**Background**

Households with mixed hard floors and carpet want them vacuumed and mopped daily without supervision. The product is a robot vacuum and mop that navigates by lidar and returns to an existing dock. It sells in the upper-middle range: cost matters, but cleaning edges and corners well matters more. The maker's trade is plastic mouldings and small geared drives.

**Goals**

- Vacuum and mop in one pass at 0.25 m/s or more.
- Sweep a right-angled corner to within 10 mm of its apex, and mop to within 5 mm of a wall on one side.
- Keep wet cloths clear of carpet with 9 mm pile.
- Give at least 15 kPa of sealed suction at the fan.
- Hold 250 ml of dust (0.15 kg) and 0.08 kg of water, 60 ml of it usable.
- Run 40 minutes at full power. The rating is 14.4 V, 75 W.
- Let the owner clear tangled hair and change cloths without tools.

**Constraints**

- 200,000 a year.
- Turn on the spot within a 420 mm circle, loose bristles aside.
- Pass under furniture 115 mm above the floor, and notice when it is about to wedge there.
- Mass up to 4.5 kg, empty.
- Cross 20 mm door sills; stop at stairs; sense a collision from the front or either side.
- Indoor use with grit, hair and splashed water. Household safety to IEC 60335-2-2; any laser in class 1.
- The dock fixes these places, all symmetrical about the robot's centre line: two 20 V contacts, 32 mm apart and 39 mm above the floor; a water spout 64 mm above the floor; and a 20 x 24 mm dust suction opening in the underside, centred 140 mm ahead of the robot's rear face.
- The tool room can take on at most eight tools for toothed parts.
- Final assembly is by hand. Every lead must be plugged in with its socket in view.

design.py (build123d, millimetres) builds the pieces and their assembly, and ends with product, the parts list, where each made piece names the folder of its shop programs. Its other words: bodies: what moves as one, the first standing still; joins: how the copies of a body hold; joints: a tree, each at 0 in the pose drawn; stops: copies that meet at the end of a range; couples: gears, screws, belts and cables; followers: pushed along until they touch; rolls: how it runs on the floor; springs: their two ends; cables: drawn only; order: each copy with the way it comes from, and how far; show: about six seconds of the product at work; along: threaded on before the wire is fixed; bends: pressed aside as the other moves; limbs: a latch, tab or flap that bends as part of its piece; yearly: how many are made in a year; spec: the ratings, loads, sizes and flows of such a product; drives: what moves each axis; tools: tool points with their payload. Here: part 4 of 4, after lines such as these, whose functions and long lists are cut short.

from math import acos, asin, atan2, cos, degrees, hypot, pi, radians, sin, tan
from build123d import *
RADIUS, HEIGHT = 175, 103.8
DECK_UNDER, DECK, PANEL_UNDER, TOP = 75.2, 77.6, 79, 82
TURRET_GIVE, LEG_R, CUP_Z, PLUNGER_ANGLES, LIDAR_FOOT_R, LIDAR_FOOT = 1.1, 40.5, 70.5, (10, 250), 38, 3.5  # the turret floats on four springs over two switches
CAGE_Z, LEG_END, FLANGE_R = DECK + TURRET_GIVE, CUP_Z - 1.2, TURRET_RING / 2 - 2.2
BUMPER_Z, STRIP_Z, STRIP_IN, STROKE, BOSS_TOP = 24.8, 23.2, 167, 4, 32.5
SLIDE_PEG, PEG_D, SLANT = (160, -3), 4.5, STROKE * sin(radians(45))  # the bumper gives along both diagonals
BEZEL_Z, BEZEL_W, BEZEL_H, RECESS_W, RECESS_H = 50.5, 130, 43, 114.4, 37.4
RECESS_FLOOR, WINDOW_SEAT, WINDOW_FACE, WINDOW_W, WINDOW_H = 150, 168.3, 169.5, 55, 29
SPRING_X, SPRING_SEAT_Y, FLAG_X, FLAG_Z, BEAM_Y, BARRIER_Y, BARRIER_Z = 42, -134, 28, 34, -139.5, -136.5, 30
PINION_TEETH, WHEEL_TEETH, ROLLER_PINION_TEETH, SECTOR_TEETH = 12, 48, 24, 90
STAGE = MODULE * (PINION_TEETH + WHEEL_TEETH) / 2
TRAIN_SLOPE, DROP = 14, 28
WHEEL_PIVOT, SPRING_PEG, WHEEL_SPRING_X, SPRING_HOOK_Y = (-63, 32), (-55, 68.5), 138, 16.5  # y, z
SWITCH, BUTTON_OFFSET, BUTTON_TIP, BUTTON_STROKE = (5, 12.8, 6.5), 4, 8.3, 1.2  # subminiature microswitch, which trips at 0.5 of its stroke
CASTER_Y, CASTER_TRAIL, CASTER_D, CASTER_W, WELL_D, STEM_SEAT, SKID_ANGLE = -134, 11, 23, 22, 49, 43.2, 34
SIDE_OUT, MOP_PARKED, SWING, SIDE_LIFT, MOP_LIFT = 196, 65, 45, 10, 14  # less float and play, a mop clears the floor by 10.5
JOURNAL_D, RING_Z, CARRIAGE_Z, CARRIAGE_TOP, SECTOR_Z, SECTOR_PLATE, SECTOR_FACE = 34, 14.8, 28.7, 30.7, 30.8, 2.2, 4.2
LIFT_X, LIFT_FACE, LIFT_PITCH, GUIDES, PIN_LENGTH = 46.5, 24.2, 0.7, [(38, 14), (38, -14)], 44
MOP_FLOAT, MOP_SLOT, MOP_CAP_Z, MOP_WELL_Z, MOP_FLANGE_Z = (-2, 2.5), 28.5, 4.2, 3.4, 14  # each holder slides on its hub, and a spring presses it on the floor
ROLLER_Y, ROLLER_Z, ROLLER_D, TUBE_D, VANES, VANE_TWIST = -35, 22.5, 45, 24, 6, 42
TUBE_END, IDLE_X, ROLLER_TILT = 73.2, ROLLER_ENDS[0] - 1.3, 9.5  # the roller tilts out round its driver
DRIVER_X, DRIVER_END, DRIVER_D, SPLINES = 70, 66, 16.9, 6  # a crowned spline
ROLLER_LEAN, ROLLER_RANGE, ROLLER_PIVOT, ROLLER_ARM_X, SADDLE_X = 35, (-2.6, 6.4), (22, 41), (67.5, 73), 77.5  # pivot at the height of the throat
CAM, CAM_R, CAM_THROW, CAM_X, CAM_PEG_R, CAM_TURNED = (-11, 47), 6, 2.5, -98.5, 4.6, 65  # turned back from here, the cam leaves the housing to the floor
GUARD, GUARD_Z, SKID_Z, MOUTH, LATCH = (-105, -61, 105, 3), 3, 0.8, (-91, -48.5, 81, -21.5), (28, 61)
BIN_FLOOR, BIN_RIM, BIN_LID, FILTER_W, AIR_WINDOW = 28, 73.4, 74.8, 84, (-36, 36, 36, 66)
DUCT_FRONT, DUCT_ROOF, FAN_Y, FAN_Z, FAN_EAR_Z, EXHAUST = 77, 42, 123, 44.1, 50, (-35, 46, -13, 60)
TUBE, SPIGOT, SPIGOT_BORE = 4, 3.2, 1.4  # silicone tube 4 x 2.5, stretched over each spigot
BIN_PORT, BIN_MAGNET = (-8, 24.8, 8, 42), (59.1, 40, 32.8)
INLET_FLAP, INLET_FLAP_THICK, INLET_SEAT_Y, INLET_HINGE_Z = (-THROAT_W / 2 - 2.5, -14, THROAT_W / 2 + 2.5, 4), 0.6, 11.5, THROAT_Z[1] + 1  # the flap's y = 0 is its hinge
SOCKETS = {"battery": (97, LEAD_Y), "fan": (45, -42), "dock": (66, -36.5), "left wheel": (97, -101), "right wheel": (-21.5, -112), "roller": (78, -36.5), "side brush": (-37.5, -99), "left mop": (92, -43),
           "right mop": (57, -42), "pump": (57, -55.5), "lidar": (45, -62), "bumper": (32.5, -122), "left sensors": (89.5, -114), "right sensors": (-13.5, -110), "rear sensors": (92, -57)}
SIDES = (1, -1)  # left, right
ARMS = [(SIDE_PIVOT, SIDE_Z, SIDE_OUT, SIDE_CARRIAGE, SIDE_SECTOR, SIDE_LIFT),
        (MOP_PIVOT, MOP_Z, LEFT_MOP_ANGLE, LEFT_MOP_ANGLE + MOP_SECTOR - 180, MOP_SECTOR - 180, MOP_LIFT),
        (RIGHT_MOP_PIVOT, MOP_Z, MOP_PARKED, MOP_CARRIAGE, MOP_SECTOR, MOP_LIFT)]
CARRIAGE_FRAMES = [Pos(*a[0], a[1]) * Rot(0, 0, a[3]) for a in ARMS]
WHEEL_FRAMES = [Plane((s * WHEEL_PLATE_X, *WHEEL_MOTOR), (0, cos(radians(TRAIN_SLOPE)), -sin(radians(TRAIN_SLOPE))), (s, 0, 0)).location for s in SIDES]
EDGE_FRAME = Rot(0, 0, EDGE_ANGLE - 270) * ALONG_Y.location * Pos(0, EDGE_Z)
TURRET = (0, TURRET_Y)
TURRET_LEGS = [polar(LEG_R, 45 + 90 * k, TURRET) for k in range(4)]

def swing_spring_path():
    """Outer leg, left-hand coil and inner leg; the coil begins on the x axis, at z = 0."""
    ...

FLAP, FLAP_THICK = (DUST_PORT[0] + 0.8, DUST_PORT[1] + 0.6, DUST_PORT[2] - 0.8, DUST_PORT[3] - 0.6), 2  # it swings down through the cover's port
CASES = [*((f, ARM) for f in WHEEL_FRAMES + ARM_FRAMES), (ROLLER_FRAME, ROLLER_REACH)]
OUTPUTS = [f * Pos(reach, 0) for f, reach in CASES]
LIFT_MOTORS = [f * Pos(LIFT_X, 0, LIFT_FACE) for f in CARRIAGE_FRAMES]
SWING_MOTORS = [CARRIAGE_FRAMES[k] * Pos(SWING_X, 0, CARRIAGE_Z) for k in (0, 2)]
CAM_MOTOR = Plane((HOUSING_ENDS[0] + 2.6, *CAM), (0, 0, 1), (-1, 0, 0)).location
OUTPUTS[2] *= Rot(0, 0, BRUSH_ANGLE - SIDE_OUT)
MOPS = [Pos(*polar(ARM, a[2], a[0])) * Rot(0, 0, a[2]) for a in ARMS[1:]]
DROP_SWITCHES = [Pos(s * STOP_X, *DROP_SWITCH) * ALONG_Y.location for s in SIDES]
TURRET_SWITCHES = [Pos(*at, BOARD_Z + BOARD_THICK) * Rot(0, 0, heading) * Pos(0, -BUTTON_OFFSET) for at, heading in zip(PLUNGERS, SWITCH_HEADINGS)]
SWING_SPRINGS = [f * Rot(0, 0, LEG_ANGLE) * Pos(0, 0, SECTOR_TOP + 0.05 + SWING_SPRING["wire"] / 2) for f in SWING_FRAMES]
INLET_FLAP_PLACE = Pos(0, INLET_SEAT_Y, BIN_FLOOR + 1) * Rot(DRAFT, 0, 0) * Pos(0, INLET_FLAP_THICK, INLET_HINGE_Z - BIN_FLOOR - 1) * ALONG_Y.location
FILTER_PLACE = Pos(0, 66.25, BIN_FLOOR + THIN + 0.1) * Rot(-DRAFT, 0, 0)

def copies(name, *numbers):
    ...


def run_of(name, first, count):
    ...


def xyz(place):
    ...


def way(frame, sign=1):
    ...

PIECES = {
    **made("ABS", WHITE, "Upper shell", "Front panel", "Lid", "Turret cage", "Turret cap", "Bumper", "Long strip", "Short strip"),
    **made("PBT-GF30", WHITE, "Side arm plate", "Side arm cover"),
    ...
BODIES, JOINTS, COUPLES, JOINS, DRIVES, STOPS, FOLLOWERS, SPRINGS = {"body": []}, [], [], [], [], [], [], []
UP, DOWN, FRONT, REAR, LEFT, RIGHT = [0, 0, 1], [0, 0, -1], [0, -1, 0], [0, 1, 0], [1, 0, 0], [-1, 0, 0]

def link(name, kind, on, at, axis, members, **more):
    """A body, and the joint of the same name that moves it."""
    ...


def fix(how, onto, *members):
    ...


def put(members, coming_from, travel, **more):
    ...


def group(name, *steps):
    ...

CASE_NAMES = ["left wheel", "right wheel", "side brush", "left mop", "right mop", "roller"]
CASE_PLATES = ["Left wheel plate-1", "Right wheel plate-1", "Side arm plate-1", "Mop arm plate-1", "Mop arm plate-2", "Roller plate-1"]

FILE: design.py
CASE_COVERS = ["Wheel gear cover-1", "Wheel gear cover-2", "Side arm cover-1", "Mop arm cover-1", "Mop arm cover-2", "Roller gear cover-1"]
CASE_MOTORS = ["Wheel motor-1", "Wheel motor-2", "Arm motor-1", "Arm motor-2", "Arm motor-3", "Roller motor-1"]
CASE_SHAFTS = [m.replace("-", " shaft-") for m in CASE_MOTORS]
CASE_PINIONS = [*run_of("Pinion", 1, 5), "Roller pinion-1"]


def microswitch(name, switch, frame, pressed_by):
    """Its own spring holds the button out, or against what presses it."""
    button = switch.replace("-", " button-")
    link(name, "slide", "body", xyz(frame * Pos(0, BUTTON_OFFSET, SWITCH[2])), way(frame, -1), [button], range=[0, BUTTON_STROKE])
    STOPS.extend({"joint": name, "at": at, "between": [button, switch]} for at in (0, BUTTON_STROKE))
    FOLLOWERS.append({"joint": name, "between": [button, pressed_by], "toward": -1})


def gear_pins(k):
    return run_of("Gear pin", 2 * k + 1, 2 if k < 5 else 1)


def case_parts(k):
    return [CASE_PLATES[k], CASE_COVERS[k], CASE_MOTORS[k], f"Bearing outer ring-{k + 1}", *gear_pins(k), *run_of("Case screw", 4 * k + 1, 4), *run_of("Motor screw", 2 * k + 1, 2)]


def gear_train(k, on, carried, rated, peak, rpm):
    """Output, clusters and rotor of gear case k, which is part of the body named on."""
    (frame, reach), name, n = CASES[k], CASE_NAMES[k], k + 1
    axis = way(frame) if 2 <= k <= 4 else LEFT
    link(name, "hinge", on, xyz(OUTPUTS[k] * Pos(0, 0, -5)), axis, [f"Output gear-{n}", f"Bearing inner ring-{n}", *carried])
    train = [(f"{name} second gear", [f"Second gear-{n}"], reach - STAGE, 6)] + [(f"{name} first gear", [f"First gear-{n}"], STAGE, 9)] * (k < 5) + [(f"{name} rotor", [CASE_PINIONS[k], CASE_SHAFTS[k]], 0, 8)]
    driver, gear = name, f"Output gear-{n}"
    for body, members, x, z in train:
        link(body, "hinge", on, xyz(frame * Pos(x, 0, z)), axis, members)
        COUPLES.append({"follows": body, "drive": driver, "ratio": -WHEEL_TEETH / (ROLLER_PINION_TEETH if members[0] == "Roller pinion-1" else PINION_TEETH), "between": [members[0], gear]})
        driver, gear = body, members[0]
    fix("glue", CASE_PLATES[k], f"Bearing outer ring-{n}")
    fix("press", f"Output gear-{n}", f"Bearing inner ring-{n}")
    fix("press", CASE_SHAFTS[k], CASE_PINIONS[k])
    DRIVES.append({"joint": name, "by": [CASE_MOTORS[k], CASE_SHAFTS[k]], "rated": rated, "peak": peak, "speed": rpm * 6})


def case_steps(k):
    """Builds gear case k on its plate."""
    n, over, under = k + 1, way(CASES[k][0]), way(CASES[k][0], -1)
    unit, motor_screws = [CASE_MOTORS[k], CASE_SHAFTS[k]], run_of("Motor screw", 2 * k + 1, 2)
    steps = [CASE_PLATES[k], put([f"Bearing outer ring-{n}", f"Bearing inner ring-{n}"], under, 10), put(gear_pins(k), over, 10)]
    gears = [put(f"Output gear-{n}", over, 25), put(f"Second gear-{n}", over, 15)] + [put(f"First gear-{n}", over, 15)] * (k < 5)
    if 2 <= k <= 4:
        steps += [*gears, group(f"cover {n}", CASE_COVERS[k], put(unit, over, 25), put(motor_screws, under, 15), put(CASE_PINIONS[k], under, 15)), put(f"@cover {n}", over, 20)]
    else:
        steps += [put(unit, under, 20), put(motor_screws, over, 15), *gears, put(CASE_PINIONS[k], over, 10), put(CASE_COVERS[k], over, 20)]
    return steps + [put(run_of("Case screw", 4 * k + 1, 4), under, 15)]


# Wheels: 64:1; the motor gives 6 mN m, and 13 at the limit of its bridge
for k, (side, s) in enumerate(zip(("left", "right"), SIDES)):
    arm, hood = f"{side} suspension", f"{side.title()} hood-1"
    link(arm, "hinge", "body", (s * 124, *WHEEL_PIVOT), RIGHT, case_parts(k), range=[0, DROP], holds_by="load", lifted=True)
    gear_train(k, arm, [f"Wheel hub-{k + 1}", f"Tyre-{k + 1}", f"Hub screw-{k + 1}"], 0.3, 0.65, 80)
    STOPS += [{"joint": arm, "at": 0, "between": [CASE_COVERS[k], hood]}, {"joint": arm, "at": DROP, "between": [CASE_MOTORS[k], "Chassis-1"]}]
    fix("press", f"Wheel hub-{k + 1}", f"Tyre-{k + 1}")
    fix("glue", "Chassis-1", f"Drop switch-{k + 1}")
    microswitch(f"{side} drop switch", f"Drop switch-{k + 1}", DROP_SWITCHES[k], CASE_MOTORS[k])
link("caster swivel", "hinge", "body", (0, CASTER_Y, 38), UP, ["Caster fork-1", "Caster stem-1", "Caster pin-1"])
link("caster", "hinge", "caster swivel", (0, CASTER_Y - CASTER_TRAIL, CASTER_D / 2), LEFT, ["Caster roller-1"])
fix("press", "Caster fork-1", "Caster stem-1", "Caster pin-1")

# Side brush and mops: lift, swing, spin. Lifts and swings find their stops by the current in their shunts.
# The sector swings an arm out through its spring, 0.17 N m. A knock folds the arm in by its whole swing, at 0.28 N m, and the teeth bear no more than that.
for k, (name, arm) in enumerate(zip(CASE_NAMES[2:5], ARMS)):
    n, lift, swing_number = k + 1, f"{name} lift", (1, 0, 2)[k]
    in_arm = [*case_parts(k + 2), f"Journal cap-{swing_number}" if swing_number else "Arm clamp-1", *run_of("Sector screw", 2 * k + 1, 2), *["Arm disc-1"] * (k == 0)]
    on_slide = [f"Swing motor-{swing_number}", *run_of("Gearmotor screw", 5 + 2 * swing_number, 2)] if swing_number else [*in_arm, "Lock screw-1"]
    link(lift, "slide", "body", xyz(CARRIAGE_FRAMES[k] * Pos(*GUIDES[0], 22)), UP, [f"Carriage-{n}", f"Lead nut-{n}", *run_of("Nut screw", 2 * k + 1, 2), *on_slide],
         range=[0, arm[5]], **({"after": {"side brush swing": -SWING}} if k == 0 else {}))  # the side arm is drawn in from under the bumper before it lifts
    link(f"{lift} screw", "hinge", "body", xyz(LIFT_MOTORS[k]), UP, [f"Lead screw-{n}"])
    COUPLES.append({"follows": f"{lift} screw", "drive": lift, "ratio": -360 / LIFT_PITCH, "between": [f"Lead screw-{n}", f"Lead nut-{n}"], "unit": True})
    STOPS += [{"joint": lift, "at": 0, "between": [f"Carriage-{n}", "Chassis-1"]}, {"joint": lift, "at": arm[5], "between": [f"Carriage-{n}", f"Guide pin-{2 * k + 1}"]}]
    DRIVES.append({"joint": lift, "by": [f"Lift motor-{n}", f"Lead screw-{n}"], "rated": 15, "peak": 50, "speed": 8})
    carrier = lift
    if swing_number:
        swing, carrier, sector, rotor = f"{name} swing", f"{name} yield", f"Sector-{swing_number}", [f"Swing pinion-{swing_number}", f"Swing motor shaft-{swing_number}"]
        link(swing, "hinge", lift, (*arm[0], arm[1] + SECTOR_Z + 1), UP, [sector], range=[-SWING, 0] if k == 0 else [0, SWING])
        link(carrier, "hinge", swing, (*arm[0], arm[1] + SECTOR_Z + 1), UP, in_arm, range=[-SWING, 0], **({"after": {swing: SWING}} if k else {}))
        link(f"{swing} pinion", "hinge", lift, xyz(SWING_MOTORS[swing_number - 1]), UP, rotor)
        COUPLES.append({"follows": f"{swing} pinion", "drive": swing, "ratio": -SECTOR_TEETH / PINION_TEETH, "between": [rotor[0], sector]})
        DRIVES.append({"joint": swing, "by": [f"Swing motor-{swing_number}", rotor[1]], "rated": 0.35, "peak": 0.75, "speed": 60})
        STOPS += [{"joint": swing, "at": at, "between": [sector, f"Carriage-{n}"]} for at in (0, SWING if k else -SWING)]
        STOPS += [{"joint": carrier, "at": at, "between": [f"Journal cap-{swing_number}", sector]} for at in (-SWING, 0)]
        outer, rise, inner = swing_spring_path()
        tips = [xyz(SWING_SPRINGS[swing_number - 1] * Pos(tip)) for tip in (outer @ 0, inner @ 1)]
        SPRINGS.append({"copy": f"Swing spring-{swing_number}", "from": [swing, tips[0]], "to": [carrier, tips[1]]})
        fix("press", rotor[1], rotor[0])
    tool = ["Brush hub-1", *run_of("Tuft", 1, 3), "Brush magnet-1", "Wafer screw-4"] if k == 0 else [f"Mop hub-{k}", f"Mop cap-{k}", f"Mop magnet-{k}", f"Wafer screw-{k}"]
    gear_train(k + 2, carrier, tool, 0.18, 0.45, 180)
fix("weld", "Brush hub-1", *run_of("Tuft", 1, 3))
fix("glue", "Brush hub-1", "Brush magnet-1")
fix("magnet", "Wafer screw-4", "Brush magnet-1")  # the brush comes off by hand, like the mops
fix("glue", "Side arm cover-1", "Arm disc-1")
# Each pad is pressed with 4 N; with more, the wheels would lose their grip
for k, (name, frame) in enumerate(zip(CASE_NAMES[3:5], MOPS), 1):
    floats, holder = f"{name} float", f"Mop holder-{k}"
    link(floats, "slide", name, xyz(frame * Pos(0, 0, 10)), UP, [holder, f"Mop pad-{k}"], range=list(MOP_FLOAT), holds_by="load", lifted=True)
    STOPS += [{"joint": floats, "at": at, "between": [holder, other]} for at, other in zip(MOP_FLOAT, (f"Mop cap-{k}", f"Mop hub-{k}"))]
    SPRINGS.append({"copy": f"Mop spring-{k}", "from": [floats, xyz(frame * Pos(0, 0, MOP_WELL_Z))], "to": [name, xyz(frame * Pos(0, 0, MOP_FLANGE_Z))]})
    fix("glue", holder, f"Mop pad-{k}")  # the pad clings to a glued hook sheet
    fix("weld", f"Mop hub-{k}", f"Mop cap-{k}")
    fix("magnet", f"Wafer screw-{k}", f"Mop magnet-{k}")  # the screw's flat head is the keeper; the hexagon carries the torque

# Roller: with the cam turned back, the housing rides on its skids, the vanes 1.3 mm into the floor, and can follow a hollow 1.2 mm further down
ROLLER_CORE = ["Roller driver-1", "Wafer screw-3", "Roller tube-1", "Roller vanes-1", "Drive plug-1", "Idle plug-1", "Roller pin-1", "Idle bearing inner ring-1"]
CAM_RANGE = [-CAM_TURNED, 180 - CAM_TURNED]
link("roller lift", "hinge", "body", (0, *ROLLER_PIVOT), RIGHT, ["Roller housing-1", "Roller guard-1", "Guard blade-1", "Throat seal-1", "Roller end cap-1", "Idle bearing outer ring-1", "Cam motor-1",
     *case_parts(5), *copies("Roller case screw", 1, 2), *copies("Roller pivot pin", 1, 2), *copies("Gearmotor screw", 11, 12)], range=list(ROLLER_RANGE), lifted=True)
link("roller lift cam", "hinge", "roller lift", xyz(CAM_MOTOR), LEFT, ["Lift cam-1", "Cam motor shaft-1"], range=CAM_RANGE, lifted=True)
STOPS += [{"joint": "roller lift cam", "at": at, "between": ["Lift cam-1", "Roller housing-1"]} for at in CAM_RANGE]
DRIVES.append({"joint": "roller lift cam", "by": ["Cam motor-1", "Cam motor shaft-1"], "rated": 0.05, "peak": 0.11, "speed": 400})
FOLLOWERS.append({"joint": "roller lift", "between": ["Lift cam-1", "Chassis-1"], "toward": -1})
gear_train(5, "roller lift", ROLLER_CORE, 0.07, 0.16, 1200)
fix("press", "Roller tube-1", "Roller vanes-1")
fix("glue", "Roller tube-1", "Drive plug-1", "Idle plug-1")
fix("press", "Roller pin-1", "Idle plug-1", "Idle bearing inner ring-1")
fix("glue", "Roller end cap-1", "Idle bearing outer ring-1")
fix("press", "Roller housing-1", *copies("Roller pivot pin", 1, 2))
fix("press", "Cam motor shaft-1", "Lift cam-1")
fix("snap", "Roller housing-1", "Roller guard-1")
fix("glue", "Roller housing-1", "Throat seal-1")
fix("glue", "Roller guard-1", "Guard blade-1")

# Lidar, fan, bumper, lid and bin
CAMERA_PARTS = ["Camera-1", *run_of("Lens", 1, 3), "Lamp-1"]
CHASSIS_UNITS = ["Speaker-1", "Refill valve-1", "Dock sensor-1", "Level sensor-1", "Bin sensor-1"]
link("lidar", "hinge", "body", (*TURRET, 76), UP, ["Lidar rotor-1"])
link("fan", "hinge", "body", (0, FAN_Y, 64), UP, ["Impeller-1"])
DRIVES += [{"joint": "lidar", "by": ["Lidar base-1", "Lidar rotor-1"], "rated": 0.004, "peak": 0.012, "speed": 1800}, {"joint": "fan", "by": ["Fan-1", "Impeller-1"], "rated": 0.011, "peak": 0.02, "speed": 240000}]
# The bumper floats on its two diamond slots. Head on it goes straight back; hit on a flank, it runs 2 mm across and 2 mm back, and cuts the beam of that side alone
link("bumper", "slide", "body", (*SLIDE_PEG, STRIP_Z + 1), REAR, ["Bumper-1", "Long strip-1", "Short strip-1", "Bezel-1", "Camera window-1", "Edge window-1", "Edge sensor-1", *CAMERA_PARTS,
     *run_of("Strip screw", 1, 6), *copies("Line laser", 1, 2), *copies("Camera screw", 1, 2)], range=[0, STROKE])
STOPS += [{"joint": "bumper", "at": at, "between": ["Long strip-1", "Bottom cover-1"]} for at in (0, STROKE)]
# A sofa's edge presses the turret down, or tips it onto one of its switches
link("turret", "slide", "body", (*TURRET_LEGS[0], CUP_Z), DOWN, ["Turret cage-1", "Turret cap-1", *run_of("Turret screw", 1, 4)], range=[0, TURRET_GIVE])
STOPS += [{"joint": "turret", "at": at, "between": [copy, "Upper shell-1"]} for at, copy in ((0, "Turret screw-1"), (TURRET_GIVE, "Turret cage-1"))]
SPRINGS += [{"copy": f"Turret spring-{n}", "from": ["body", [*at, CUP_Z]], "to": ["turret", [*at, CAGE_Z]]} for n, at in enumerate(TURRET_LEGS, 1)]
for n, (name, frame) in enumerate(zip(("rear", "front"), TURRET_SWITCHES), 1):
    microswitch(f"{name} turret switch", f"Turret switch-{n}", frame, "Turret cage-1")
    fix("solder", "Main board-1", f"Turret switch-{n}")
link("lid", "slide", "body", (0, 80, DECK), UP, ["Lid-1", *copies("Lid magnet", 3, 4)], range=[0, 100], loose=True)  # it clings to two pairs of magnets
link("bin", "slide", "body", (0, 40, 50), UP, ["Bin-1", "Bin lid-1", "Bin gasket-1", "Filter-1", "Dust flap-1", "Inlet flap-1", "Bin magnet-1"], range=[0, 60], loose=True, after={"lid": 100})
fix("weld", "Bumper-1", "Bezel-1")
fix("glue", "Bumper-1", "Edge window-1")
fix("glue", "Edge window-1", "Edge sensor-1")
fix("glue", "Bezel-1", "Camera window-1", "Line laser-1", "Line laser-2")
fix("glue", "Lid-1", *copies("Lid magnet", 3, 4))
fix("glue", "Upper shell-1", *copies("Lid magnet", 1, 2), "Rim trim-1")
fix("weld", "Turret cage-1", "Turret cap-1")
fix("snap", "Bin-1", "Bin lid-1")
fix("glue", "Bin lid-1", "Bin gasket-1")
fix("glue", "Bin-1", "Dust flap-1", "Inlet flap-1", "Bin magnet-1")  # each flap along one edge only
fix("weld", "Fan duct-1", "Duct floor-1")
fix("glue", "Fan duct-1", "Duct gasket-1", "Fan gasket-1")
fix("weld", "Tank-1", "Tank floor-1", "Vent membrane-1")
fix("press", "Chassis-1", *run_of("Guide pin", 1, 6))
fix("glue", "Chassis-1", *copies("Light barrier", 1, 2), *CHASSIS_UNITS, "Carpet sensor-1")

# The fan sucks the inlet flap open and the dust flap shut; the dock sucks both open. At rest both keep the dirt in.
LIMBS = [{"name": "inlet flap", "of": "Inlet flap-1", "box": [[INLET_FLAP[0] - 1, INLET_FLAP[1] - 1, -1], [INLET_FLAP[2] + 1, 0, 2]], "at": xyz(INLET_FLAP_PLACE), "axis": LEFT, "range": [0, 75]},
         {"name": "dust flap", "of": "Dust flap-1", "box": [[FLAP[0] - 1, FLAP[1] - 1, -1], [FLAP[2] + 1, BIN_PORT[3], FLAP_THICK + 1]], "at": [0, BIN_PORT[3], BIN_FLOOR - FLAP_THICK], "axis": LEFT, "range": [0, 75]}]

SPRINGS += [{"copy": f"Wheel spring-{n}", "from": [f"{side} suspension", [s * WHEEL_SPRING_X, SPRING_PEG[0] + 1.8, SPRING_PEG[1]]], "to": ["body", [s * WHEEL_SPRING_X, SPRING_HOOK_Y, SPRING_PEG[1]]]} for n, side, s in ((1, "left", 1), (2, "right", -1))]
SPRINGS += [{"copy": f"Bumper spring-{n}", "from": ["body", [s * SPRING_X, SPRING_SEAT_Y, BEZEL_Z]], "to": ["bumper", [s * SPRING_X, -RECESS_FLOOR, BEZEL_Z]]} for n, s in ((1, 1), (2, -1))]


def wheel_steps(k):
    out, inward = way(WHEEL_FRAMES[k]), way(WHEEL_FRAMES[k], -1)
    n, hood = k + 1, ("Left hood-1", "Right hood-1")[k]
    return [group(f"wheel module {n}", *case_steps(k), group(f"wheel {n}", f"Wheel hub-{n}", put(f"Tyre-{n}", inward, 30)), put(f"@wheel {n}", inward, 40), put(f"Hub screw-{n}", inward, 20)),
            put(f"@wheel module {n}", UP, 80), put(f"Wheel pivot pin-{n}", out, 45),
            put([f"Drop switch-{n}", f"Drop switch button-{n}"], UP, 40), put(hood, UP, 60), put(run_of("Hood screw", 3 * k + 1, 3), DOWN, 15), put(f"Wheel spring-{n}", UP, 15)]


def arm_steps(k):
    n, swing_number = k + 1, (1, 0, 2)[k]
    slide = [f"Carriage-{n}", put(f"Lead nut-{n}", DOWN, 20), put(run_of("Nut screw", 2 * k + 1, 2), UP, 10)]
    screws = put(run_of("Sector screw", 2 * k + 1, 2), UP, 15)
    last = [put("Arm clamp-1", UP, 10), screws, put("Lock screw-1", UP, 15)]
    if swing_number:
        slide += [put([f"Swing motor-{swing_number}", f"Swing motor shaft-{swing_number}"], DOWN, 25), put(run_of("Gearmotor screw", 5 + 2 * swing_number, 2), UP, 10)]
        spring = {"put": [f"Swing spring-{swing_number}"], "path": [list(Plane(SWING_SPRINGS[swing_number - 1]).x_dir * -1.8), [0, 0, 10]]}  # its leg slides under the hook
        last = [put(f"Sector-{swing_number}", UP, 10), put(f"Journal cap-{swing_number}", UP, 10), screws, spring, put(f"Swing pinion-{swing_number}", UP, 10)]
    return [put([f"Lift motor-{n}", f"Lead screw-{n}"], DOWN, 50), put(run_of("Gearmotor screw", 2 * k + 1, 2), UP, 25),
            group(f"arm {n}", *case_steps(k + 2), put(f"Wafer screw-{k or 4}", DOWN, 15), *[put("Arm disc-1", UP, 5)] * (k == 0), group(f"carriage {n}", *slide), put(f"@carriage {n}", UP, 40), *last),
            put(f"@arm {n}", UP, 70), put(run_of("Guide pin", 2 * k + 1, 2), UP, 50)]


def mop_steps(k):
    return [group(f"mop {k}", f"Mop holder-{k}", put(f"Mop spring-{k}", UP, 20), put(f"Mop hub-{k}", UP, 20), put(f"Mop magnet-{k}", DOWN, 10), put(f"Mop cap-{k}", DOWN, 10), put(f"Mop pad-{k}", DOWN, 10)),
            put(f"@mop {k}", DOWN, 25)]


# Every lead and tube ends on the chassis or the bumper, and is plugged in while the board lies open; the top and the bottom cover carry none
ORDER = [
    {"put": ["Chassis-1"]}, put([*run_of("Cliff sensor", 1, 4), *copies("Light barrier", 1, 2), *copies("Charging contact", 1, 2)], UP, 40), put([*copies("Contact screw", 1, 2), *run_of("Cliff screw", 1, 4)], UP, 20),
    put(CHASSIS_UNITS[:1] + CHASSIS_UNITS[2:], UP, 45), put("Carpet sensor-1", DOWN, 20),
    group("caster", "Caster fork-1", put("Caster roller-1", DOWN, 30), put("Caster pin-1", LEFT, 40)), put("@caster", DOWN, 40), put("Caster stem-1", UP, 25),
    group("roller module", "Roller housing-1", put("Roller pivot pin-1", LEFT, 20), put("Roller pivot pin-2", RIGHT, 20), put("Throat seal-1", REAR, 15),
          put(["Cam motor-1", "Cam motor shaft-1"], LEFT, 20), put(copies("Gearmotor screw", 11, 12), RIGHT, 15), put("Lift cam-1", RIGHT, 10),
          group("roller drive", *case_steps(5), put("Roller driver-1", RIGHT, 15), put("Wafer screw-3", RIGHT, 15)), put("@roller drive", LEFT, 50), put(copies("Roller case screw", 1, 2), LEFT, 20)),
    put("@roller module", UP, 80), put(copies("Pivot cap", 1, 2), UP, 15), put(run_of("Pivot cap screw", 1, 4), UP, 15),
    *wheel_steps(0), *wheel_steps(1), *arm_steps(0), *arm_steps(1), *arm_steps(2),
    group("duct", "Fan duct-1", put("Duct floor-1", DOWN, 15), put("Duct gasket-1", FRONT, 10), put("Fan gasket-1", UP, 10)), put("@duct", UP, 50), put(run_of("Duct screw", 1, 3), DOWN, 15),
    put(["Fan-1", "Impeller-1"], UP, 40), put(copies("Fan screw", 1, 2), UP, 25), put("Refill valve-1", UP, 15),
    group("tank", "Tank floor-1", put("Tank-1", UP, 15), put("Vent membrane-1", UP, 5)), put("@tank", UP, 55), put(copies("Tank screw", 1, 2), DOWN, 15),
    put("Pump-1", UP, 45), put(copies("Pump screw", 1, 2), UP, 40), put("Counterweight-1", UP, 45), put(copies("Counterweight screw", 1, 2), DOWN, 15),
    group("board", "Main board-1", *(put([f"Turret switch-{n}", f"Turret switch button-{n}"], UP, 10) for n in (1, 2))), put("@board", UP, 20), put(run_of("Board screw", 1, 4), UP, 15),
    put(["Lidar base-1", "Lidar rotor-1"], UP, 30), put(run_of("Lidar screw", 1, 3), UP, 40), put(copies("Bumper spring", 1, 2), FRONT, 30),
    group("bumper", "Bumper-1", group("front module", "Bezel-1", put("Camera window-1", FRONT, 15), put(CAMERA_PARTS, REAR, 30), put([*copies("Camera screw", 1, 2), *copies("Line laser", 1, 2)], REAR, 20)),
          put("@front module", REAR, 30), put("Edge window-1", way(EDGE_FRAME, -1), 15), put("Edge sensor-1", way(EDGE_FRAME, -1), 15)),
    put("@bumper", FRONT, 200), put(["Long strip-1", "Short strip-1"], DOWN, 30), put(run_of("Strip screw", 1, 6), DOWN, 15),
    group("top", "Upper shell-1", put([*copies("Lid magnet", 1, 2), "Rim trim-1", "Key strip-1", *run_of("Turret spring", 1, 4)], UP, 20),
          group("turret", "Turret cage-1", put("Turret cap-1", UP, 10)), put("@turret", UP, 15), put(run_of("Turret screw", 1, 4), DOWN, 20),
          put("Front panel-1", UP, 40), put(run_of("Panel screw", 1, 4), DOWN, 15)),
    put("@top", UP, 80), put(run_of("Shell screw", 1, 6), DOWN, 60), put("Battery-1", DOWN, 60), put("Bottom cover-1", DOWN, 40), put(run_of("Cover screw", 1, 7), DOWN, 25),
    group("roller", "Roller tube-1", put("Drive plug-1", LEFT, 30), put("Roller vanes-1", LEFT, 175), put("Idle plug-1", RIGHT, 20), put("Roller pin-1", RIGHT, 25),
          group("end cap", "Roller end cap-1", put(["Idle bearing outer ring-1", "Idle bearing inner ring-1"], LEFT, 10)), put("@end cap", RIGHT, 15)),
    {"put": ["@roller"], "turn": {"at": [DRIVER_X, ROLLER_Y, ROLLER_Z], "axis": REAR, "angle": -ROLLER_TILT}, "path": [[-7, 0, -1.2], [-6, 0, -5], [0, 0, -50]]},
    group("guard", "Roller guard-1", put("Guard blade-1", DOWN, 5)), put("@guard", DOWN, 30),
    group("brush", "Brush hub-1", put(run_of("Tuft", 1, 3), DOWN, 10), put("Brush magnet-1", DOWN, 10)), put("@brush", DOWN, 20),
    *mop_steps(1), *mop_steps(2),
    group("bin", "Bin-1", put("Dust flap-1", DOWN, 5), put("Inlet flap-1", REAR, 10), put("Bin magnet-1", UP, 50), put("Filter-1", way(FILTER_PLACE), 50), group("bin lid", "Bin lid-1", put("Bin gasket-1", DOWN, 25)), put("@bin lid", UP, 25)), put("@bin", UP, 60),
    group("lid", "Lid-1", put(copies("Lid magnet", 3, 4), DOWN, 10)), put("@lid", UP, 30),
]

LARGE_SOCKETS, CROSS_SOCKETS = ("dock", "roller", "left wheel", "right wheel"), ("dock", "roller", "lidar")


def plug(name, along, height):
    """A lead leaves its socket upward, so far along the row of pins, and turns at that height."""
    x, y = SOCKETS[name]
    at = (x + along, y) if name in CROSS_SOCKETS else (x, y + along)
    return (*at, 69 if name in LARGE_SOCKETS else 68), (*at, height)


def lead(d, *corners, to="body", finish="black rubber", aside=(0, 0, 0)):
    """A core, flat cable or tube, so far beside the line through the corners, with bends of over 3 d. Its end and last bend move with the body named to."""
    points = [Vector(c[:3]) for c in corners]
    bodies = [c[3] if len(c) > 3 else to if k == len(corners) - 2 else "body" for k, c in enumerate(corners)]
    ways = [(b - a).normalized() for a, b in zip(points, points[1:])]
    side = Vector(aside)
    through = [("body", points[0] + side, ways[0])]
    for body, p, a, b in zip(bodies[1:], points[1:], ways, ways[1:]):
        reach = (3.3 * d + 1.2 * side.length) * tan(radians(a.get_angle(b)) / 2)
        turned_side = side - (a + b) * (side.dot(b) / (1 + a.dot(b)))
        through += [(body, p - a * reach + side, a), (body, p + b * reach + turned_side, b)] if reach > 0.3 else []
        side = turned_side
    through.append((to, points[-1] + side, ways[-1]))
    return {"d": d, "finish": finish, "through": [[body, list(p), list(w)] for body, p, w in through]}


def pair(d, *corners, to="body", row=REAR):
    return [lead(d, *corners, to=to, finish=finish, aside=Vector(row) * (s * d / 2)) for s, finish in zip(SIDES, ("red plastic", "black plastic"))]


# Battery rail: 14.4 V, 5.2 A at full power, through the board's 8 A fuse and its power latch, which the middle key closes and the controller holds or opens.
# Dock: 20 V, from the two contacts through a 3 A fuse to the BQ24610 charger (1.5 A, 16.8 V), and through a diode to the regulators, so that a flat robot wakes on it.
# 5 V, 2 A from the step-down converter: computer module, lidar, camera, amplifier. 3.3 V, 0.8 A from its regulator: controller, lasers, encoders and sensors.
# Wheel motors (0.6 A peak), roller motor (1.8 A), lift motors (0.5 A), and cam and swing motors (0.33 A): one DRV8870 H-bridge each, which limits the current and brakes.
# The controller reads each bridge's shunt: it stops a jammed roller, and ends a lift, swing or cam move when the current rises at the stop.
# Fan (4.2 A, doubled pins) and the three arm motors (0.9 A): their own drivers, on the battery rail, with a speed input and a tacho output; the arm motors have a
# direction input too, and their speed under a given drive tells whether a mop is on. Pump: a low-side switch.
# With all drives loaded, the controller holds the fan to 41 W, so that the robot keeps to 75 W; on carpet it stops the lifted mops and gives the fan 49 W.
# Encoders, drop and turret switches, light barriers and the cliff, edge, carpet, dock, level and bin sensors go to the controller, which stops the drives; the middle key does too.
CABLES = [
    *pair(2.2, (98, -79, 68), (116.8, -79, 68), (111, -79, 21.7), (95, -79, 21.7)),  # Battery
    lead(TUBE, (0, 157, 64), (0, 152, 64), (6, 144, 67), (36, 135, 66), (39, 135, 66), finish="clear"),  # Refill tube
    lead(TUBE, (39, 153.5, 34), (31, 153.5, 34), (12, 160, 63), (-1, 150, 71), (-43, 113, 63), (-59, 117, 55), (-59, 128, 55), finish="clear"),  # Suction tube
    lead(TUBE, (-69, 128, 55), (-69, 112, 55), (-104, 116, 58), (-92, 134, 41), (-92, 134, 34), finish="clear"),  # Right mop tube
    lead(TUBE, (-64, 128, 61), (-64, 119, 61), (-36, 104, 66), (37, 100, 67), (103, 90, 53), (103, 90, 34), finish="clear"),  # Left mop tube
    *pair(1.8, (41, -39.5, 66.7), (38, -39.5, 66.7), (-14, -21, 59), (-71, 8, 62), (-65, 89, 71), (-18, 123, 67), (-14, 123, 67)),  # Fan
    *pair(1, *plug("right mop", 1.3, 73), (-16, -3, 73), (-88, 10, 69), (-90, 38, 61, "right mop lift"), (-90, 53, 61.3, "right mop lift"), (-90, 53, 54.7), to="right mop yield"),  # Right mop motor
    *pair(1, *plug("left mop", 0, 72), (103, -31, 73), (103, -8, 60), (90, 48, 60, "left mop lift"), (90, 53, 60), (90, 53, 54.7), to="left mop lift"),  # Left mop motor
    *pair(1, *plug("side brush", -2.5, 70), (-40, -103, 73), (-44, -105, 72), (-69, -120, 60, "side brush lift"), (-69, -120, 51.7), to="side brush yield"),  # Side brush motor
    *pair(1.1, *plug("left wheel", -4, 75), (102, -93, 71), (108, -80, 73), (100, -54, 64), (100, -54, 60.1), to="left suspension"),  # Left wheel motor
    *pair(1.1, *plug("right wheel", 4, 74), (-48, -91, 71), (-75, -69, 72), (-100, -54, 64), (-100, -54, 60.1), to="right suspension"),  # Right wheel motor
    *pair(1.1, *plug("roller", -2, 74), (56, -36, 72), (35, -12.3, 62), (45, -12.3, 62), to="roller lift", row=LEFT),  # Roller motor
    *pair(1, *plug("lidar", 0, 73), (32, -62, 72)),  # Lidar
    lead(1.2, *plug("bumper", -1, 72), (37, -143, 74), (10, -144, 59), (10, -148, 59), to="bumper"),  # Camera

    *pair(0.8, *plug("side brush", 3.8, 73), (-63, -65, 63), (-77, -65, 49), (-79, -70, 36), (-77.4, -73.2, 30), (-73.4, -73.3, 30)),  # Side brush lift
    *pair(0.8, *plug("left mop", -2.5, 71), (91, -40, 72), (100, -21, 73), (103, 26, 70), (143, 52, 46), (148, 57, 41), (142.9, 69.7, 30.5), (139.1, 68.5, 30.5)),  # Left mop lift
    *pair(0.8, *plug("right mop", -1.3, 73), (26, -24, 71), (-102, 9, 57), (-104, 36, 51), (-105, 41, 40), (-136, 41, 46), (-148, 58, 36), (-143.7, 62.4, 30.5), (-140.7, 61.9, 30.5)),  # Right mop lift
    *pair(0.8, *plug("side brush", 1.3, 72), (-44, -106, 70), (-45, -113, 49), (-58, -89.7, 31), (-61.9, -89.6, 31), to="side brush lift"),  # Side brush swing
    *pair(0.8, *plug("right mop", -3.8, 74), (58, -39, 73), (8, -12, 70), (-69, -12, 63), (-96, 35, 37), (-121.8, 49.4, 33), (-121.2, 52.4, 33), to="right mop lift"),  # Right mop swing
    lead(1.2, *plug("dock", 1, 73), (73, -9, 74), (72, 8, 71), (65, 71, 72), (35, 148, 57), (28, 158, 47), (16, 160.2, 35), (16, 160.2, 33), finish="red plastic"),  # Left contact
    lead(1.2, *plug("dock", -1, 73), (69, -7, 74), (68, 51, 67), (35, 140, 70), (21, 154, 43), (-16, 160.2, 37), (-16, 160.2, 33)),  # Right contact
    *pair(0.8, *plug("roller", 2, 73), (60, -26, 70), (38, -20, 70), (-49, -11, 50), (-66.8, -11, 50), to="roller lift", row=LEFT),  # Cam motor
    *pair(0.8, *plug("pump", 1.5, 73), (51, -30, 65), (39, -21, 63), (-71, 8, 56), (-61, 91, 61), (-61, 122, 55), (-64, 129, 42), (-64, 133.5, 42)),  # Pump
    *pair(0.8, *plug("pump", -1.5, 73), (73, -35, 70), (25, -11, 73), (-12, -1, 62), (-46, 2, 67), (-90, 13, 65), (-109, 27, 70), (-165.9, 26.3, 69), (-165.9, 26.3, 65)),  # Speaker
    *pair(0.8, *plug("rear sensors", 2.5, 74), (103, -48, 66), (96, 40, 74), (73, 91, 73), (50, 115, 69), (24, 158, 56), (8, 168.8, 50), (5, 168.8, 50)),  # Dock sensor
    *pair(0.8, *plug("rear sensors", 0, 74), (104, -28, 61), (98, 29, 39), (113, 54, 35), (114, 76, 38), (120, 91, 68), (120, 98.1, 67), (120, 98.1, 63.8)),  # Level sensor
    *pair(0.8, *plug("rear sensors", -2.5, 71), (98, -53, 72), (103, -7, 70), (91, 18, 67), (68.2, 40, 45), (68.2, 40, 36.8)),  # Bin sensor
    *pair(0.8, *plug("left wheel", 4, 73), (85, -81, 73), (94, -44, 71), (103.2, -28.5, 51), (103.2, -28.5, 44.5)),  # Left drop switch
    *pair(0.8, *plug("right wheel", -4, 73), (-44, -108, 73), (-71, -79, 69), (-89, -48, 61), (-103.2, -28.5, 47), (-103.2, -28.5, 44.5)),  # Right drop switch
    *pair(0.8, *plug("bumper", 2, 71), (29, -134, 73), (53, -146, 63), (53, -146, 59), to="bumper"),  # Left laser
    *pair(0.8, *plug("bumper", -4, 74), (-21, -128, 71), (-53, -146, 62), (-53, -146, 59), to="bumper"),  # Right laser
    *pair(0.8, *plug("bumper", 4, 71), (13, -116, 73), (-44, -94, 73), (-147, -79, 67), (-158.7, -54.6, 64.5), (-158.7, -54.6, 61.5), to="bumper"),  # Edge sensor
    *pair(0.8, *plug("left sensors", -1, 72), (88, -128, 70), (86, -131, 62), (80, -132, 56), (68, -138, 48), (56, -143.5, 29.4)),  # Left front cliff
    *pair(0.8, *plug("right sensors", -2, 72), (-27, -122, 71), (-47, -134, 60), (-53, -137, 46), (-56, -143.5, 29.4)),  # Right front cliff
    *pair(0.8, *plug("left sensors", 2, 72), (96, -94, 71), (106, -86, 67), (152, -70, 47), (156, -25, 32), (156, -25, 29.4)),  # Left cliff
    *pair(0.8, *plug("right sensors", 3.5, 71), (-29, -111, 74), (-61, -95, 73), (-152, -70, 55), (-156, -25, 32), (-156, -25, 29.4)),  # Right cliff
    *pair(0.8, *plug("left sensors", -2.5, 73), (80, -122, 68), (53, -140, 69), (37, -142, 54), (28, -133.5, 40), (28, -133.5, 38)),  # Left barrier
    *pair(0.8, *plug("right sensors", -3.7, 72), (-28, -126, 69), (-28, -133.5, 45), (-28, -133.5, 38)),  # Right barrier
    *pair(0.8, *plug("right sensors", 1, 71), (-13, -117, 72), (-31, -127, 64), (-40, -126.5, 37), (-40, -126.5, 29)),  # Carpet sensor
]

WORK = {"side brush": 1, "left mop": -1, "right mop": 1, "roller": 3, "lidar": 2, "fan": 4}  # turns for each turn of the side brush


def working(turns, **more):
    return {**{joint: 360 * turns * rate for joint, rate in WORK.items()}, **{joint.replace("_", " "): value for joint, value in more.items()}}


def mops(lift, floats):
    return {f"{name} {joint}": value for name in CASE_NAMES[3:5] for joint, value in (("lift", lift), ("float", floats))}


product = {
    "name": "Robot vacuum and mop with lidar",
    "yearly": 200000,
    "pieces": PIECES, "bodies": BODIES, "joins": JOINS, "joints": JOINTS, "stops": STOPS, "couples": COUPLES, "drives": DRIVES, "springs": SPRINGS, "followers": FOLLOWERS, "limbs": LIMBS,
    "bends": [["Throat seal-1", "Bin-1"], *(["Tuft-3", other] for other in ("Roller guard-1", "Tyre-2", "Bottom cover-1"))],  # the foam seal gives as the roller housing rises; with the arm drawn in, one tuft brushes past the others in turn
    "rolls": {"along": FRONT, "wheels": [["left wheel", "Tyre-1"], ["right wheel", "Tyre-2"], ["caster", "Caster roller-1"]]},
    "tools": [{"on": "Bin-1", "at": [0, 40, 45], "payload_kg": 0.15}, {"on": "Tank-1", "at": [80, 130, 50], "payload_kg": 0.08}],
    "cables": CABLES, "order": ORDER,
    "show": [{"move": working(2, roll=200, right_mop_swing=SWING, inlet_flap=75), "seconds": 2, "steady": True},
             {"move": working(2.5, roll=260, right_mop_yield=-SWING, side_brush_yield=-SWING), "seconds": 0.6},
             {"move": working(3, roll=300, right_mop_yield=0, side_brush_yield=0, right_mop_swing=0, side_brush_swing=-SWING, bumper=STROKE), "seconds": 0.8},
             {"move": {"side brush lift": SIDE_LIFT, **mops(MOP_LIFT, MOP_FLOAT[0]), "roller lift cam": CAM_RANGE[1], "bumper": 0, "inlet flap": 0, "lidar": 2880}, "seconds": 1},
             {"move": {"roll": 0, "lidar": 3600}, "seconds": 1.2},
             {"move": {"side brush lift": 0, **mops(0, 0), "roller lift cam": 0, "lidar": 3960}, "seconds": 0.6},
             {"move": {"side brush swing": 0, "side brush": 1440, "lidar": 4320}, "seconds": 0.6}],
    "spec": {"size": [2 * RADIUS, None, HEIGHT], "grams": 4000, "volts": 14.4, "watts": 75,
             "flows": [{"of": "air", "in": [0, MOUTH[1] + 2, GUARD_Z + 1], "out": [(EXHAUST[0] + EXHAUST[2]) / 2, FAN_Y + 41, 53], "open": {"inlet flap": 75}}]},
}
